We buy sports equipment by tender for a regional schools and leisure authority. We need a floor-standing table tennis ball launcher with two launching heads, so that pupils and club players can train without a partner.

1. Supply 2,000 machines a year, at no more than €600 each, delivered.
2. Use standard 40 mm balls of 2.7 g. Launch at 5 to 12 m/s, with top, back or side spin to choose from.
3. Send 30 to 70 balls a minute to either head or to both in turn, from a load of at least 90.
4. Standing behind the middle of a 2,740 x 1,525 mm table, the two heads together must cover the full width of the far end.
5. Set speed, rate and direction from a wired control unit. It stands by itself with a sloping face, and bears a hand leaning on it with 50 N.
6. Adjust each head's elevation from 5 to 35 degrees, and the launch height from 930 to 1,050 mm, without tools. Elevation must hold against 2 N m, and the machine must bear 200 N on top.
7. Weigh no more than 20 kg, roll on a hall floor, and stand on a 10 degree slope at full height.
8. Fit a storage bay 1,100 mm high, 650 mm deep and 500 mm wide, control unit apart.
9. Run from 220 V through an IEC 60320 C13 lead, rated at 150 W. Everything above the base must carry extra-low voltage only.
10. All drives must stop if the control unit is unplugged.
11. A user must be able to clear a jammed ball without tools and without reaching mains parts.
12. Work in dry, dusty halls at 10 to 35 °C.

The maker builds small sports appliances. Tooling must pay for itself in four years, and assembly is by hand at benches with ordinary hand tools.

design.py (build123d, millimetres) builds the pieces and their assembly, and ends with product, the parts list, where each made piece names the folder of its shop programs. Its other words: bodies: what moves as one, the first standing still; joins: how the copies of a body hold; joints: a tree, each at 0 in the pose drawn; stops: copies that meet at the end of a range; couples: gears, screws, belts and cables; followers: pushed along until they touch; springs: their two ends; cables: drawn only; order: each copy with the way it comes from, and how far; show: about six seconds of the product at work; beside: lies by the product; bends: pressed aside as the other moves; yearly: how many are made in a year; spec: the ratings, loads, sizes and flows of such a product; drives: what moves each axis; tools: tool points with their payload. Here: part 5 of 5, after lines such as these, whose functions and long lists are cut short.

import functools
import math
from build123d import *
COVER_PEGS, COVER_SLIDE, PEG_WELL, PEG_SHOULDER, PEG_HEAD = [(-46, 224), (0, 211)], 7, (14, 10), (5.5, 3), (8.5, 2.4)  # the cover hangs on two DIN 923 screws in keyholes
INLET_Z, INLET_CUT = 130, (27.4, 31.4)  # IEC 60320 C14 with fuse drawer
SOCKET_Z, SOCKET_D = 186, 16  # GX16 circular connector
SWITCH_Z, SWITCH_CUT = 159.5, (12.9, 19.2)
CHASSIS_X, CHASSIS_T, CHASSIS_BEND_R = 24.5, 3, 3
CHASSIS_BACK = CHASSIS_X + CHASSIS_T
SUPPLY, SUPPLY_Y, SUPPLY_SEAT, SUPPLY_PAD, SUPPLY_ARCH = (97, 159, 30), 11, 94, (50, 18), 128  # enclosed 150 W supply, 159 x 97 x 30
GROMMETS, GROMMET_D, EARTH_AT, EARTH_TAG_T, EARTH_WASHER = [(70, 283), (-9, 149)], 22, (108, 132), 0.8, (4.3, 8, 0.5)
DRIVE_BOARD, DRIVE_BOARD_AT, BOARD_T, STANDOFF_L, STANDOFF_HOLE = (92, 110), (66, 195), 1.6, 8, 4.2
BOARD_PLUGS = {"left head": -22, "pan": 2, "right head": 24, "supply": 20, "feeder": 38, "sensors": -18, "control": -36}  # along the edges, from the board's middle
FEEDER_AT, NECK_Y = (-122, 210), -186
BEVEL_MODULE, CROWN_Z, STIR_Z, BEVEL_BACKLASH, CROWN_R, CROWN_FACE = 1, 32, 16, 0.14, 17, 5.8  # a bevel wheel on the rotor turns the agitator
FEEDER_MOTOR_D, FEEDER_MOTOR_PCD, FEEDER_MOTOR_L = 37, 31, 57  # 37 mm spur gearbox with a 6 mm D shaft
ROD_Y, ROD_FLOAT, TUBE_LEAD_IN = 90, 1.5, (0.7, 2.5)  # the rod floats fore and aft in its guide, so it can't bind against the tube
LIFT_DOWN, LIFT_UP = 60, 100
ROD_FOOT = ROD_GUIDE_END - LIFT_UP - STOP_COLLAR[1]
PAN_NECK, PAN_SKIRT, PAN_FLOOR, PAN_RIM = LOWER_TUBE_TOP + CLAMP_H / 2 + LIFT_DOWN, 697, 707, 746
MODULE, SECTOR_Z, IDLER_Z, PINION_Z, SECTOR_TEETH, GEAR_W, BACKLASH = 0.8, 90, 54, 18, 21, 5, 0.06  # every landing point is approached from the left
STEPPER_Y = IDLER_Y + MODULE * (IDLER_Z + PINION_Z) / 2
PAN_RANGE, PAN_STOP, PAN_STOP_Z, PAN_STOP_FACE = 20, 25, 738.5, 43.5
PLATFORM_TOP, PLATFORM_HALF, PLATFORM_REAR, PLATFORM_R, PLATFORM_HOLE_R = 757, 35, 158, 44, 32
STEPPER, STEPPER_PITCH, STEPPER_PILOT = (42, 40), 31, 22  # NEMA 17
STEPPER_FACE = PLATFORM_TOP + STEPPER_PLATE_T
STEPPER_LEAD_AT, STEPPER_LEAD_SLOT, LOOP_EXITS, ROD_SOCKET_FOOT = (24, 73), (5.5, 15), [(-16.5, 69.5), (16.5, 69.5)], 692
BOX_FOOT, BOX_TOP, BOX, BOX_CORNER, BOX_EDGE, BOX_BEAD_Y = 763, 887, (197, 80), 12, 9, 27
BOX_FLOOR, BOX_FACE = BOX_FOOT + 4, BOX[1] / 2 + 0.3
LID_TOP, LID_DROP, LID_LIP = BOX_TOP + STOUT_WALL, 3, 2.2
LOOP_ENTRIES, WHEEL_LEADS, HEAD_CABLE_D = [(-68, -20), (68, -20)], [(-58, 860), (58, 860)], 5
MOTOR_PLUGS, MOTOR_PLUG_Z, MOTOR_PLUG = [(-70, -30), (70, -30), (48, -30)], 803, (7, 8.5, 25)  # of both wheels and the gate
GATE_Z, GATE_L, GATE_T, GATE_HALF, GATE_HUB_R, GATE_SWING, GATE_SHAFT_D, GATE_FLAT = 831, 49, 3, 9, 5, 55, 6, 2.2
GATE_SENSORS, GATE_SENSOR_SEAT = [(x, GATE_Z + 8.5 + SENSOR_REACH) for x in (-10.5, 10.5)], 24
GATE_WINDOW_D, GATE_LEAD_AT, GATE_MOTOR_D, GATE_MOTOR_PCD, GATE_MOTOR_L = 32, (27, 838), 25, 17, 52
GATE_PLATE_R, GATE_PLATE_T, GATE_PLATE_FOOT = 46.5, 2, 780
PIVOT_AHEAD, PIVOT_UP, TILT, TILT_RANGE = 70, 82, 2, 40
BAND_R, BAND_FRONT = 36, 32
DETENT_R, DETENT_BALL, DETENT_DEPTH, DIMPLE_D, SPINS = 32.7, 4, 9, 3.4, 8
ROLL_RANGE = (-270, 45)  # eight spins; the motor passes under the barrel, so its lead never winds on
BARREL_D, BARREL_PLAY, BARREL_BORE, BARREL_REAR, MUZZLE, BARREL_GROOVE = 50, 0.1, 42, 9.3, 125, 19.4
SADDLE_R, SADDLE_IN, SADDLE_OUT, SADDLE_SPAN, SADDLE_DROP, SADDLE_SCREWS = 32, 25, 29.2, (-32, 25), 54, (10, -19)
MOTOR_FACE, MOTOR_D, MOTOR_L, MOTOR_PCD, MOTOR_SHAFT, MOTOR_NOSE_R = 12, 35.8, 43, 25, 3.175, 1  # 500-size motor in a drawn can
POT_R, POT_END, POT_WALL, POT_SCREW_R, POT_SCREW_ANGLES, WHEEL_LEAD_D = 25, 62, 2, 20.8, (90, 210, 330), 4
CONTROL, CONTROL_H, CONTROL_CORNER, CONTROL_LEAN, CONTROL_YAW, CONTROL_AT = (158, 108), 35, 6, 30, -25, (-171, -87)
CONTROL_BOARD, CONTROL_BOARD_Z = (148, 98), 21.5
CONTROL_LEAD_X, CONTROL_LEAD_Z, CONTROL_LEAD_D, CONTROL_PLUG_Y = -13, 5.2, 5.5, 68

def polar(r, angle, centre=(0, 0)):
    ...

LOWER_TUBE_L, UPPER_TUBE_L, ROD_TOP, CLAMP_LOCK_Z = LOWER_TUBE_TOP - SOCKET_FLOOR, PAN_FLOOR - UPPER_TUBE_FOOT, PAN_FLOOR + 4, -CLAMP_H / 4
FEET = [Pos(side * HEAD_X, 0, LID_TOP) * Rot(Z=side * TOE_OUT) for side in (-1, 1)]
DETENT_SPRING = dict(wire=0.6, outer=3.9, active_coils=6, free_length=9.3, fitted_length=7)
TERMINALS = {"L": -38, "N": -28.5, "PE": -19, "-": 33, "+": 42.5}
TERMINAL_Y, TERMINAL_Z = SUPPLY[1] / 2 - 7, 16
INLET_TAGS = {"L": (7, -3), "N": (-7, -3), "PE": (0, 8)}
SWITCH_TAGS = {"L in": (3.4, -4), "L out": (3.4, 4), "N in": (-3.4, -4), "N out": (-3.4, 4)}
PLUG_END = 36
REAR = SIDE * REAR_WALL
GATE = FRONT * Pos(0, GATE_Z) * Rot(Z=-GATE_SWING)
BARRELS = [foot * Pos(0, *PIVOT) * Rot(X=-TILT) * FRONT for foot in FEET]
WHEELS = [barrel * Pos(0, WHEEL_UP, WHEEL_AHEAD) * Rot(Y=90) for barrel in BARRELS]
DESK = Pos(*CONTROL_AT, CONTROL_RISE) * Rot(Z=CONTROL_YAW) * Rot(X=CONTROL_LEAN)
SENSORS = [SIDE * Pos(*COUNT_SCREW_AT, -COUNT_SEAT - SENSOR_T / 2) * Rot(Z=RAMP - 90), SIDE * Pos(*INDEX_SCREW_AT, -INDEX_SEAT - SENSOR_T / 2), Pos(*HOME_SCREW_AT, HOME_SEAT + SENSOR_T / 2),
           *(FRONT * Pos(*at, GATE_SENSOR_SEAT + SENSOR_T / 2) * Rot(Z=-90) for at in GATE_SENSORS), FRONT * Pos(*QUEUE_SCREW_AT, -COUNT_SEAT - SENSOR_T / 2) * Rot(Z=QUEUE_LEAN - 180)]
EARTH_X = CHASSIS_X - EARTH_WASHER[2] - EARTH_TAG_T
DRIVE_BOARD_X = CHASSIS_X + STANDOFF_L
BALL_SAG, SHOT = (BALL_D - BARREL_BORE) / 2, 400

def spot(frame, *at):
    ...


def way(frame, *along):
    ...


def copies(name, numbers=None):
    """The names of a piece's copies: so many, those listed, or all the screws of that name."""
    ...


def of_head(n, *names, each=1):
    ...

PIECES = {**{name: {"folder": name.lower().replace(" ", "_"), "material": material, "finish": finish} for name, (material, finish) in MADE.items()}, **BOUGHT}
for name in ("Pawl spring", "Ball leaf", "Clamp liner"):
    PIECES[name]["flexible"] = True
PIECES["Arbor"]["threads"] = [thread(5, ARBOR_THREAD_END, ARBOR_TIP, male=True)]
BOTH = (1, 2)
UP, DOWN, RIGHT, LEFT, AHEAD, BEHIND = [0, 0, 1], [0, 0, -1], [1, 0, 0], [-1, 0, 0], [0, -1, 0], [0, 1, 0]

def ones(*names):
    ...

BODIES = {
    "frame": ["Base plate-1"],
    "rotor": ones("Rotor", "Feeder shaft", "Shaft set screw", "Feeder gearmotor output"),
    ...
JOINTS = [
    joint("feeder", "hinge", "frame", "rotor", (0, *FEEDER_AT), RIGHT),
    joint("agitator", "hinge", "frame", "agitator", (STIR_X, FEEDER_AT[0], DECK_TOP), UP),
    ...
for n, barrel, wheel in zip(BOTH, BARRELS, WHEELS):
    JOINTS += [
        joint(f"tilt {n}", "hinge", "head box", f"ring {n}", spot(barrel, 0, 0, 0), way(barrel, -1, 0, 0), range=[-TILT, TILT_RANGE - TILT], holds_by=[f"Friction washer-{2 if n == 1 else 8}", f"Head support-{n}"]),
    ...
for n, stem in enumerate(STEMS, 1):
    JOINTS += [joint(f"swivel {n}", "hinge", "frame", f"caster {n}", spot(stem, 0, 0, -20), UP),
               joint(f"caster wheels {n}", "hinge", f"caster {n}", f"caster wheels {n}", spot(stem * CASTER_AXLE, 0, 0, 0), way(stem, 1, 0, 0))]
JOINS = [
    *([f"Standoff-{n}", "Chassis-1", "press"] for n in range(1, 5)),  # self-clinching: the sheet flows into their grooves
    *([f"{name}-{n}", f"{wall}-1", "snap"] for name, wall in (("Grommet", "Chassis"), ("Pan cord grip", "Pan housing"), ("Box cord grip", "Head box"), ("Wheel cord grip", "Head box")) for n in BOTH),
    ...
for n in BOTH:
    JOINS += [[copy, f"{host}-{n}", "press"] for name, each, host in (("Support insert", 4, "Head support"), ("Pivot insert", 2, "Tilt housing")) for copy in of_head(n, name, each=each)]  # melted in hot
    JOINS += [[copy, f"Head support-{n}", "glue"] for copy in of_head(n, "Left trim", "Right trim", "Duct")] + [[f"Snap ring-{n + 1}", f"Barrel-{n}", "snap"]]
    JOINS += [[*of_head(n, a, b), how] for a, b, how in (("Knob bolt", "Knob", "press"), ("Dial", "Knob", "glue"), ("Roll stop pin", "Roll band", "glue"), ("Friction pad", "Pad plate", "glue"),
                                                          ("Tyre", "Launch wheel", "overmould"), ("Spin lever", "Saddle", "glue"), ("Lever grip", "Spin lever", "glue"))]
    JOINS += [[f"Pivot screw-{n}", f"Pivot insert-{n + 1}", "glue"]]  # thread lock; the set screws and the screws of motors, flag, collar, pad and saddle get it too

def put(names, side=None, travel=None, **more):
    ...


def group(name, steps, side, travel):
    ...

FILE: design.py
def head_steps(n):
    """Support, duct, ring and barrel of one head, built aside."""
    barrel, wheel, foot, one = BARRELS[n - 1], WHEELS[n - 1], FEET[n - 1], lambda *names: of_head(n, *names)
    fore, aft, over, under, right, left = (way(barrel, *v) for v in ((0, 0, 1), (0, 0, -1), (0, 1, 0), (0, -1, 0), (1, 0, 0), (-1, 0, 0)))
    outer, inner = (left, right) if n == 1 else (right, left)
    inserts, bushes, collar_screws = (of_head(n, name, each=2) for name in ("Pivot insert", "Roll bush", "Collar screw"))
    washers = of_head(n, "Friction washer", each=4)
    tyred = [put(one("Launch wheel")), put(one("Tyre"), left, 20)]  # the rubber is pressed and cured onto the wheel
    saddle = [put(one("Saddle")), put(one("Wheel motor", "Wheel motor shaft"), right, 40), put(of_head(n, "Wheel motor screw", each=2), left, 15), put(one("Arbor"), left, 20), put(one("Arbor set screw"), over, 40),
              *group(f"tyred wheel {n}", tyred, left, 30), put(one("Wheel washer"), left, 15), put(one("Wheel nut"), left, 15),
              put(one("Guard"), left, 50), put(of_head(n, "Guard screw", each=3), left, 55), put(of_head(n, "Guard nut", each=3), right, 15), put(one("Motor pot"), right, 40), put(of_head(n, "Pot screw", each=3), right, 50),
              *group(f"lever {n}", [put(one("Spin lever")), put(one("Lever grip"), under, 25)], under, 25)]
    ring_steps = [put(one("Tilt housing")), put(inserts[0], left, 15), put(inserts[1], right, 15), put(bushes[0], fore, 25),
                  *group(f"ringed barrel {n}", [put(one("Barrel")), put(f"Snap ring-{n + 1}", aft, 20)], fore, 25), put(bushes[1], fore, 115),
                  *group(f"band {n}", [put(one("Roll band")), put(one("Roll stop pin"), fore, 15)], fore, 115), put(of_head(n, "Band screw", each=4), fore, 120),
                  put(one("Detent spring"), fore, 115), put(one("Detent ball"), fore, 115), put(one("Roll collar"), fore, 105), put(collar_screws[0], over, 20), put(collar_screws[1], under, 20),
                  *group(f"pad {n}", [put(one("Pad plate")), put(one("Friction pad"), over, 10)], under, 25), put(one("Ball leaf"), path=[[6 * (a + b) for a, b in zip(under, aft)], [25 * v for v in under]]), put(of_head(n, "Pad screw", each=2), under, 20),
                  {"group": f"saddle {n}", "steps": saddle}, put(f"@saddle {n}", path=[[0.5 * v for v in right], [2 * a + 2.5 * b for a, b in zip(right, over)], [90 * v for v in over]]),
                  put(of_head(n, "Saddle screw", each=2), right, 45)]
    return [put(one("Head support")), put(of_head(n, "Support insert", each=4), DOWN, 15), put(one("Left trim"), way(foot, -1, 0, 0), 10), put(one("Right trim"), way(foot, 1, 0, 0), 10),
            put(one("Duct"), UP, 110), *group(f"ring and barrel {n}", ring_steps, fore, 50), put([washers[0], washers[2]], over, 50),
            put(washers[1], left, 15), put(washers[3], right, 15), put(one("Pivot screw"), inner, 20),
            *group(f"knob {n}", [put(one("Knob")), put(one("Knob bolt"), outer, 35), put(one("Dial"), outer, 10)], outer, 25)]


DESK_UP, DESK_DOWN = way(DESK, 0, 0, 1), way(DESK, 0, 0, -1)
HUB_STEPS = [put("Pan hub-1"), put(["Pan bearing inner-2", "Pan bearing outer-2"], DOWN, 30), put("Bearing spacer-1", DOWN, 25), put(["Pan bearing inner-1", "Pan bearing outer-1"], DOWN, 20), put("Snap ring-1", DOWN, 10)]
STEPPER_STEPS = [put("Stepper plate-1"), put(ones("Pan stepper", "Pan stepper shaft"), UP, 30), put(copies("Stepper screw"), DOWN, 30), put("Pinion-1", DOWN, 25), put("Pinion set screw-1", RIGHT, 25)]
PLATFORM_STEPS = [put("Platform-1"), put("Idler-1", DOWN, 25), put("Idler washer-1", DOWN, 15), put("Idler screw-1", DOWN, 25), *group("stepper", STEPPER_STEPS, UP, 60), put(copies("Stepper plate screw"), UP, 55),
                  put("Drive hood-1", UP, 50), put(copies("Hood screw"), DOWN, 70)]
COLUMN_STEPS = [put("Pan housing-1"), put("Upper tube-1", DOWN, 30), put("Rear rod-1", DOWN, 35), put("Tube pin-1", RIGHT, 20), put("Rod pin-1", BEHIND, 20), put(copies("Pan cord grip", 2), DOWN, 20), put("Sensor-3", UP, 30), put("Sensor screw-3", UP, 35),
                put("Pan stop screw-1", AHEAD, 20), put("Pan stop nut-1", BEHIND, 15), *group("hub", HUB_STEPS, UP, 45),
                put(copies("Keeper washer", 3), UP, 20), put(copies("Keeper screw"), UP, 30), put("Pan sector-1", UP, 20), *group("platform", PLATFORM_STEPS, UP, 45),
                put(copies("Platform screw"), DOWN, 75)]
FORK_STEPS = [put("Front fork-1"), put(copies("Sensor", (4, 5)), AHEAD, 25), put(copies("Sensor screw", (4, 5)), AHEAD, 30), put("Gate-1", BEHIND, 25), put("Rear fork-1", BEHIND, 25), put(copies("Fork screw"), BEHIND, 40),
              put("Pawl spring-1", BEHIND, 25), put(copies("Pawl screw"), BEHIND, 15), put("Sensor-6", BEHIND, 15), put("Sensor screw-6", BEHIND, 20)]
GATE_DRIVE_STEPS = [put("Gate plate-1"), put("Gate grommet-1", BEHIND, 10), put(ones("Gate gearmotor", "Gate gearmotor output"), AHEAD, 20), put(copies("Gate motor screw"), BEHIND, 20), put("Gate shaft-1", BEHIND, 15), put("Gate flag screw-1", way(GATE, 0, 1, 0), 45)]
LID_STEPS = [put("Lid-1"), *group("head 1", head_steps(1), UP, 20), *group("head 2", head_steps(2), UP, 170), put(copies("Support screw"), DOWN, 20), put(copies("Pillar", 4), DOWN, 20)]
ORDER = [
    put("Base plate-1"), *(put([f"Caster stem-{n}", *BODIES[f"caster {n}"], f"Caster wheels-{n}"], DOWN, 20) for n in range(1, 5)),
    put("Power supply-1", UP, 20), put(copies("Supply screw"), DOWN, 90),
    *group("chassis", [put("Chassis-1"), put(copies("Standoff", 4), LEFT, 55), put(copies("Grommet", 2), LEFT, 50), put("Earth washer-1", LEFT, 45), put("Earth tag-1", LEFT, 45), put("Earth screw-1", LEFT, 50),
                       put(ones("Feeder gearmotor", "Feeder gearmotor output"), RIGHT, 35), put(copies("Feeder motor screw"), LEFT, 50), put("Feeder shaft-1", LEFT, 40), put("Shaft set screw-1", AHEAD, 160)], UP, 50),
    put(copies("Chassis screw"), UP, 240), *group("drive board", [put("Drive board-1"), put("Cover switch-1", RIGHT, 10)], RIGHT, 60), put(copies("Drive board screw"), RIGHT, 60),
    *group("motor side channel", [put("Motor side channel-1"), put("Drive bush-1", LEFT, 25), put("Agitator bush-1", UP, 80)], LEFT, 90),
    put("Agitator pinion-1", LEFT, 60), put("Rotor-1", LEFT, 80),
    *group("sensor side channel", [put("Sensor side channel-1"), put("Outer bush-1", RIGHT, 20), put(copies("Sensor", 2), LEFT, 25), put(copies("Sensor screw", 2), LEFT, 30)], LEFT, 70),
    put(copies("Channel screw", (1, 2, 5, 6, 7)), LEFT, 90),
    *group("case", [put("Centre case-1"), put("Mains inlet-1", BEHIND, 35), put("Mains switch-1", BEHIND, 25), put("Control socket-1", BEHIND, 20), put("Socket nut-1", AHEAD, 20)], LEFT, 100),
    put(copies("Case screw"), LEFT, 90), put("Mains barrier-1", LEFT, 90), put("Barrier screw-1", LEFT, 90), put("Jam hatch-1", RIGHT, 45), put(copies("Hatch screw", 2), RIGHT, 30),
    put("Deck-1", UP, 20), put(copies("Deck screw"), UP, 90), put("Neck-1", UP, 120), put("Lower tube-1", UP, 120),
    put(copies("Channel screw", (3, 4)), LEFT, 90), put(copies("Tube lock screw"), LEFT, 30),
    *group("hopper", [put("Hopper-1"), put("Hopper rim-1", UP, 25)], UP, 270), *group("agitator", [put("Agitator rod-1"), put("Stirrer-1", AHEAD, 20)], UP, 360), put("Agitator set screw-1", RIGHT, 90),
    *group("clamp", [put("Tube clamp-1"), put("Clamp liner-1", DOWN, 35)], UP, 40), put("Clamp peg-1", RIGHT, 20), put("Clamp lever-1", AHEAD, 40),
    *group("column", COLUMN_STEPS, UP, 440), put("Stop collar-1", path=[[0, 0, -20], [-90, 0, 0]]), put("Stop collar screw-1", LEFT, 30), put("Harness grommet-1", DOWN, 10),
    *group("head box", [put("Head box-1"), put(copies("Box cord grip", 2), DOWN, 15), put(copies("Wheel cord grip", 2), AHEAD, 15)], UP, 80),
    put(copies("Hub screw"), UP, 160), *group("fork", FORK_STEPS, UP, 130), *group("gate drive", GATE_DRIVE_STEPS, AHEAD, 60), put(copies("Motor plug", 3), UP, 100),
    put("Front cover-1", AHEAD, 70), put(copies("Front cover screw"), AHEAD, 120), *group("lid", LID_STEPS, UP, 130), put(copies("Pillar screw"), DOWN, 30),
    *group("badge cover", [put("Badge cover-1"), put("Badge ring-1", LEFT, 10), put("Badge lens-1", LEFT, 10)], LEFT, 40), put(copies("Badge cover screw"), RIGHT, 110),
    put(copies("Motor cover screw", 2), RIGHT, 30), {"group": "motor cover", "steps": [put("Motor cover-1"), put("Side panel-1", RIGHT, 35)]}, put("@motor cover", path=[[0, -COVER_SLIDE, 0], [70, 0, 0]]),
    put("Thumb screw-1", RIGHT, 45), put("Control plug-1", BEHIND, 20),
    *(put(f"Ball-{n}", way(barrel, 0, 0, 1), 110) for n, barrel in zip(BOTH, BARRELS)),
    *group("control box", [put("Control case-1"), put("Overlay-1", DESK_UP, 10), put("Keypad-1", DESK_DOWN, 40), put("Control board-1", DESK_DOWN, 35), put("Cable tie-1", DESK_DOWN, 20),
                           put(copies("Board spacer", 4), DESK_DOWN, 20), put("Control base-1", DESK_DOWN, 15), put(copies("Control screw"), DESK_DOWN, 35)],
           [v / math.cos(math.radians(CONTROL_LEAN)) * (k < 2) for k, v in enumerate(way(DESK, 0, -1, 0))], 120),
]


def lead(d, *runs, finish="black rubber"):
    """A cable through runs of (body, point, point, ...); at each point it heads from the one before to the one after."""
    stops = [(body, Vector(*at)) for body, *points in runs for at in points]
    heading = lambda k: sum(((b[1] - a[1]).normalized() for a, b in zip(stops[max(k - 1, 0):k + 1], stops[max(k - 1, 0) + 1:k + 2])), Vector()).normalized()
    return {"d": d, "finish": finish, "through": [[body, [round(v, 2) for v in at], [round(v, 3) for v in heading(k)]] for k, (body, at) in enumerate(stops)]}


def terminal(name):
    return TERMINALS[name], SUPPLY_Y + TERMINAL_Y, SUPPLY_SEAT + TERMINAL_Z


def inlet_tag(name):
    return spot(REAR, INLET_TAGS[name][0], INLET_Z + INLET_TAGS[name][1], -24)


def switch_tag(name):
    return spot(REAR, SWITCH_TAGS[name][0], SWITCH_Z + SWITCH_TAGS[name][1], -19)


def plug(name, edge, out=0):
    """Where a lead leaves the drive board's top, bottom or front edge."""
    y, z, x = *DRIVE_BOARD_AT, DRIVE_BOARD_X + 5
    return {"top": (x, y + BOARD_PLUGS[name], z + DRIVE_BOARD[1] / 2 + out), "bottom": (x, y + BOARD_PLUGS[name], z - DRIVE_BOARD[1] / 2 - out), "front": (x, y - DRIVE_BOARD[0] / 2 - out, z + BOARD_PLUGS[name])}[edge]


def riser(name, k):
    """From the drive board through the upper grommet, round a loop that gives the height its slack, and up the rear rod."""
    x, (y, z), in_rod = 5.4 * k, GROMMETS[0], polar(3.1, 120 * k - 90, (0, ROD_Y))
    return [("frame", plug(name, "top", -2), plug(name, "top", 8), (CHASSIS_X + 1, y + 5.4 * k, z), (x + 4, y - 6 + 2 * k, z - 22), (x, 54, ROD_FOOT - 15), (x, 54, ROD_FOOT - 42), (x, 72, ROD_FOOT - LIFT_DOWN)),
            ("column", *((*in_rod, level) for level in (ROD_FOOT - 22, ROD_FOOT, (ROD_FOOT + ROD_TOP) / 2, ROD_TOP - 12, ROD_TOP + 2)))]


def head_loop(k):
    """Out under the pan housing and up into the head box, with slack for the pan."""
    (x0, y0), (x1, y1) = LOOP_EXITS[k > 0], LOOP_ENTRIES[k > 0]
    return [("column", (k * 10, 80, ROD_TOP + 17), (x0, y0, PAN_FLOOR + 9), (x0, y0, PAN_FLOOR + 1), (x0, y0, PAN_SKIRT - 2), (k * 36, 36, PAN_NECK - 6)),
            ("head box", (k * 57, -5, PAN_SKIRT + 8), (x1, y1, BOX_FOOT - 18), (x1, y1, BOX_FLOOR), (x1, y1, BOX_FLOOR + 14))]


def motor_plug(k, up=0):
    return *MOTOR_PLUGS[k], MOTOR_PLUG_Z + up


def wheel_lead(n, *loop):
    """From its plug in the head box to the notch of the motor's pot; there the sheath ends, and two cores run to the tags."""
    k, wheel, (x, z), body = 2 * n - 3, WHEELS[n - 1], WHEEL_LEADS[n - 1], f"barrel {n}"
    notch, beside, behind = spot(wheel, POT_R - 1, 0, SADDLE_OUT + 2.5), MOTOR_D / 2 + 3, MOTOR_FACE + MOTOR_L + 2.6
    cores = [[(beside, 1, SADDLE_OUT + 8), (beside, 1, behind - 6), (MOTOR_D / 2 - 3, 0, behind)], [(beside, -1, SADDLE_OUT + 8), (beside - 0.5, -4, behind - 6), (MOTOR_D / 2 - 4, -5, behind), (-5, -5, behind), (5 - MOTOR_D / 2, 0, behind)]]
    return [lead(WHEEL_LEAD_D, ("head box", motor_plug(n - 1, MOTOR_PLUG[2]), (x + k * 7, -27, z - 22), (x + k * 2, -26, z - 9), (x, -33, z - 0.8), (x, -38.5, z), (x, -44, z), *loop), (body, spot(wheel, POT_R + 16, -2, SADDLE_OUT + 4), notch)),
            *(lead(CORE_D, (body, notch, *(spot(wheel, *at) for at in core)), finish=colour) for core, colour in zip(cores, ("red rubber", "black rubber")))]


CORE_D, EARTH = 1.4, (EARTH_X - 0.7, EARTH_AT[0], EARTH_AT[1] - 13)
TAG_X, FEEDER_SPLIT = CHASSIS_BACK + FEEDER_MOTOR_L + 2, (72, FEEDER_AT[0] + 23, FEEDER_AT[1] + 6)
# Rails: mains 220 V 1.3 A from the fused inlet, through the two-pole switch, to the supply; earth to the chassis screw and the supply.
#   The chassis screws bond the base plate in bare threads. The mains leads end in insulated flag receptacles behind the barrier, so column and heads meet 24 V only.
#   24 V 6.5 A from the supply to the drive board, fused 6.3 A; 5 V 1 A from the board's converter for logic, sensors and control box.
#   All rated loads take 4.6 A. The wheels start one after the other (5.7 A), and feeder and gate wait for them (5.9 A with both at their limits).
#   The motor rail is switched by Q1, which conducts only while the control box holds RUN high through the cover switch: the stop key, a lost cable or an open motor cover cuts all drives.
# Wheel motors, 1.4 A rated: a DRV8870 each, which chops at 3.5 A; the controller reads its shunt and cuts a wheel that stays there for 0.5 s. By the head cables and the wheel leads.
# Feeder gearmotor, 0.7 A: a DRV8870, which chops at 1.4 A, brakes at each halt and backs off a jam; by the feeder lead. Gate gearmotor, 0.3 A, 0.9 at most: DRV8871, by the right head cable.
#   A key of the control box runs the feeder back two turns: eight balls of the queue return to the hopper, so that the column can be lowered.
# Pan stepper, 1 A a phase: A4988, by the pan cable, which also serves the home sensor. Gate sensors, on one line, and queue sensor: left head cable. Index and ball count: sensor leads.
# Head and pan cables are finished parts with Micro-Fit 3.0 plugs (5 A): they go in from above, board plug first, and the split grips and grommets close round them.
# Their branches plug into sensors, stepper and motor plugs; the leads of the four DC motors are soldered to their tags and sleeved.
CABLES = [
    lead(2.4, ("frame", inlet_tag("L"), (-12, 103, 134), (-12, 103, 146), (-8, 106, 153), switch_tag("L in")), finish="brown rubber"),
    lead(2.4, ("frame", inlet_tag("N"), (12, 103, 134), (12, 103, 146), (8, 106, 153), switch_tag("N in")), finish="blue rubber"),
    lead(2.4, ("frame", switch_tag("L out"), (-14, 108, 162), (-25, 107, 152), (-34, 106, 132), (-38, 98, 121), (-38, 88, 117), terminal("L")), finish="brown rubber"),
    lead(2.4, ("frame", switch_tag("N out"), (0, 104.5, 165), (-11, 103, 162), (-20, 103, 150), (-26, 104, 131), (-28.5, 97, 121), (-28.5, 88, 117), terminal("N")), finish="blue rubber"),
    lead(2.4, ("frame", inlet_tag("PE"), (6, 106, 136), (16, 107, 126), EARTH), finish="green rubber"),
    lead(2.4, ("frame", EARTH, (16, 102, 116), (0, 94, 117), (-14, 87, 117), terminal("PE")), finish="green rubber"),
    *(lead(2.6, ("frame", terminal(pole), (TERMINALS[pole], SUPPLY_Y + TERMINAL_Y, SUPPLY_SEAT + 26), tuple(Vector(*plug("supply", "bottom", 10)) + Vector(0, side, 0)),
                 tuple(Vector(*plug("supply", "bottom", -8)) + Vector(0, side, 0))), finish=colour) for pole, side, colour in (("+", 2, "red rubber"), ("-", -2, "black rubber"))),
    lead(4, ("frame", plug("feeder", "front", -2), plug("feeder", "front", 14), (45, -48, 240), (52, -82, 228), (60, -95, 219), FEEDER_SPLIT)),
    lead(CORE_D, ("frame", FEEDER_SPLIT, (TAG_X - 4, FEEDER_AT[0] + 21, FEEDER_AT[1] + 3), (TAG_X, FEEDER_AT[0] + 13.5, FEEDER_AT[1])), finish="red rubber"),
    lead(CORE_D, ("frame", FEEDER_SPLIT, (TAG_X - 4, FEEDER_AT[0] + 20, FEEDER_AT[1] + 8), (TAG_X + 0.5, FEEDER_AT[0] + 12, FEEDER_AT[1] + 8), (TAG_X + 0.5, FEEDER_AT[0] - 4, FEEDER_AT[1] + 6), (TAG_X, FEEDER_AT[0] - 12.5, FEEDER_AT[1]))),
    lead(3, ("frame", plug("sensors", "front", -2), plug("sensors", "front", 10), (36, -6, 160), (26, -10, 152), (0, -12, 150), (-30, -22, 175), (-38, -62, 232), spot(SENSORS[0], -20, 0, -3), spot(SENSORS[0], -11, 0, 0))),
    lead(3, ("frame", plug("sensors", "front", -2), plug("sensors", "front", 12), (37, -10, 160), (26, -13, 149), (0, -16, 147), (-32, -40, 172), (-28, -125, 240), spot(SENSORS[1], -24, -6, -3), spot(SENSORS[1], -11, 0, 0))),
    lead(4, ("frame", plug("control", "front", -2), plug("control", "front", 10), (26, -5, 146), (8, 4, 140), (-18, 35, 136), (-30, 62, 160), (-24, 102, 184), (-4, 116, SOCKET_Z))),
    lead(HEAD_CABLE_D, *riser("pan", 0), ("column", (0, ROD_Y - 6, ROD_TOP + 13))),

    lead(3, ("column", (0, ROD_Y - 6, ROD_TOP + 13), (12, 78, 735), (*STEPPER_LEAD_AT, PAN_RIM), (*STEPPER_LEAD_AT, PLATFORM_TOP + 6), (STEPPER[0] / 2 + 2.5, STEPPER_Y - 2, STEPPER_FACE + STEPPER[1] - 10))),
    lead(2.4, ("column", (0, ROD_Y - 6, ROD_TOP + 13), (-10, 76, 734), (-23, 68, 732), spot(SENSORS[2], -11.5, 2, 0))),
    lead(HEAD_CABLE_D, *riser("left head", -1), *head_loop(-1)),
    lead(HEAD_CABLE_D, *riser("right head", 1), *head_loop(1)),
    *(lead(2.4, ("head box", (*LOOP_ENTRIES[0], BOX_FLOOR + 14), (-56, -29 - k, 800), (-48, -31 - k, 826), (-34, -30 - k, 868), (x - 9, -27 - k, 883), spot(sensor, -11, 0, 0))) for k, (x, _), sensor in zip((0, 3), GATE_SENSORS, SENSORS[3:])),
    lead(2.4, ("head box", (*LOOP_ENTRIES[0], BOX_FLOOR + 14), (-78, -13, 784), (-87, 0, 780), (-78, 14, 786), (-66, 29, 810), (-44, 31, 842), spot(SENSORS[5], -24, -2, 0), spot(SENSORS[5], -11, 0, 0))),
    *(lead(3, ("head box", (*LOOP_ENTRIES[k > 0], BOX_FLOOR + 14), motor_plug(k, -8), motor_plug(k))) for k in range(3)),
    lead(3, ("head box", motor_plug(2, MOTOR_PLUG[2]), (44, -27, 838), (33, -28, 841), (GATE_LEAD_AT[0], -36, GATE_LEAD_AT[1]), (GATE_LEAD_AT[0], -BOX_FACE - 1, GATE_LEAD_AT[1]), (GATE_LEAD_AT[0] - 1, -BOX_FACE - 9, GATE_LEAD_AT[1]),
             (20, -66, GATE_Z + 5), (17, -88, GATE_Z + 2), (9, -BOX_FACE - GATE_PLATE_T - GATE_MOTOR_L - 3, GATE_Z))),
    *wheel_lead(1, (-50, -55, 867), (-30, -58, 884), (-8, -56, 908), (-2, -30, 922), (0, -4, 944), (0, -4, 978), (-3, -36, 998), (-10, -76, 1006)),
    *wheel_lead(2, (68, -55, 858), (88, -57, 851), (104, -46, 858), (104, -20, 884), (107, -18, 915), (108, -32, 955), (106, -46, 1000), (104, -80, 1020)),
    lead(CONTROL_LEAD_D, ("frame", spot(REAR, 0, SOCKET_Z, PLUG_END), spot(REAR, -2, SOCKET_Z - 4, PLUG_END + 12), (8, 188, 136), (-10, 174, 114), (-46, 142, 109), (-84, 100, 103), (-108, 58, 96), (-126, 26, 84),
                          *(spot(DESK, CONTROL_LEAD_X, y, CONTROL_LEAD_Z) for y in (CONTROL[1] + 4, CONTROL[1] - 4, CONTROL_PLUG_Y + 12)), spot(DESK, CONTROL_LEAD_X, CONTROL_PLUG_Y, CONTROL_BOARD_Z - 4))),
]

product = {
    "name": "Twin-head table tennis launcher",
    "yearly": 2000,
    "pieces": PIECES,
    "bodies": BODIES,
    "joins": JOINS,
    "joints": JOINTS,
    "stops": [{"joint": "height", "at": -LIFT_DOWN, "between": ["Pan housing-1", "Tube clamp-1"]}, {"joint": "height", "at": LIFT_UP, "between": ["Stop collar-1", "Deck-1"]},
              *({"joint": "pan", "at": at, "between": ["Pan sector-1", "Pan stop nut-1"]} for at in (-PAN_STOP, PAN_STOP)),
              *({"joint": "gate", "at": at, "between": ["Gate-1", "Front fork-1"]} for at in (0, 2 * GATE_SWING)),
              *({"joint": f"tilt {n}", "at": at, "between": of_head(n, "Tilt housing", "Head support")} for n in BOTH for at in (-TILT, TILT_RANGE - TILT)),
              *({"joint": f"roll {n}", "at": at, "between": of_head(n, "Roll collar", "Roll stop pin")} for n in BOTH for at in ROLL_RANGE)],
    "couples": [{"follows": "pan idler", "drive": "pan", "ratio": -SECTOR_Z / IDLER_Z, "between": ["Idler-1", "Pan sector-1"]},
                {"follows": "pan motor", "drive": "pan idler", "ratio": -IDLER_Z / PINION_Z, "between": ["Pinion-1", "Idler-1"]},
                {"follows": "agitator", "drive": "feeder", "ratio": CROWN_Z / STIR_Z, "between": ["Agitator pinion-1", "Rotor-1"]}],
    "followers": [{"joint": f"detent {n}", "between": of_head(n, "Detent ball", "Roll collar"), "toward": 1} for n in BOTH],
    "springs": [{"copy": f"Detent spring-{n}", "from": [f"ring {n}", spot(b, 0, DETENT_R, BAND_FRONT - DETENT_DEPTH)],
                 "to": [f"detent {n}", spot(b, 0, DETENT_R, BAND_FRONT - DETENT_DEPTH + DETENT_SPRING["fitted_length"])]} for n, b in zip(BOTH, BARRELS)],
    "bends": [of_head(n, "Duct", "Tilt housing") for n in BOTH],
    "drives": [{"joint": "feeder", "by": ones("Feeder gearmotor", "Feeder gearmotor output"), "rated": 1.5, "peak": 3, "speed": 240},
               {"joint": "pan", "by": ones("Pan stepper", "Pan stepper shaft"), "rated": 1, "peak": 1.6, "speed": 90},
               {"joint": "gate", "by": ones("Gate gearmotor", "Gate gearmotor output"), "rated": 0.2, "peak": 0.6, "speed": 600},
               *({"joint": f"wheel {n}", "by": of_head(n, "Wheel motor", "Wheel motor shaft"), "rated": 0.018, "peak": 0.045, "speed": 78000} for n in BOTH)],
    "tools": [{"on": f"Barrel-{n}", "at": spot(b, 0, 0, MUZZLE), "payload_kg": 0.0027} for n, b in zip(BOTH, BARRELS)],
    "cables": CABLES,
    "order": ORDER,
    "beside": ["Control case-1"],
    "show": [{"move": {"height": 40, "tilt 1": 22, "tilt 2": 10}, "seconds": 1},
             {"move": {"roll 1": -180}, "seconds": 1},
             {"move": {"roll 2": -45, "wheel 1": 720, "wheel 2": 720}, "seconds": 0.8, "steady": True},
             {"move": {"pan": PAN_RANGE, "feeder": 90, "wheel 1": 1800, "wheel 2": 1800}, "seconds": 0.8, "steady": True},
             {"move": {"gate": 2 * GATE_SWING, "wheel 1": 2160, "wheel 2": 2160}, "seconds": 0.3, "steady": True},
             {"move": {"shot 2": SHOT, "wheel 1": 2880, "wheel 2": 2880}, "seconds": 0.5, "steady": True},
             {"move": {"pan": -PAN_RANGE, "feeder": 180, "wheel 1": 4320, "wheel 2": 4320}, "seconds": 1.1, "steady": True},
             {"move": {"gate": 0, "wheel 1": 4680, "wheel 2": 4680}, "seconds": 0.3, "steady": True},
             {"move": {"shot 1": SHOT, "feeder": 270, "wheel 1": 5400, "wheel 2": 5400}, "seconds": 0.6, "steady": True}],
    "spec": {"grams": 17700, "size": [None, None, 1070], "volts": 220, "watts": 150, "loads": [{"on": "Lid-1", "newtons": 200, "way": DOWN, "at": [0, 0, LID_TOP]}, *({"joint": f"tilt {n}", "newton_metres": 2} for n in BOTH),
                                                                                       {"joint": "agitator", "newton_metres": 0.2}]},  # the spring finger folds aside there, so the bevel teeth carry 27 N at most
}
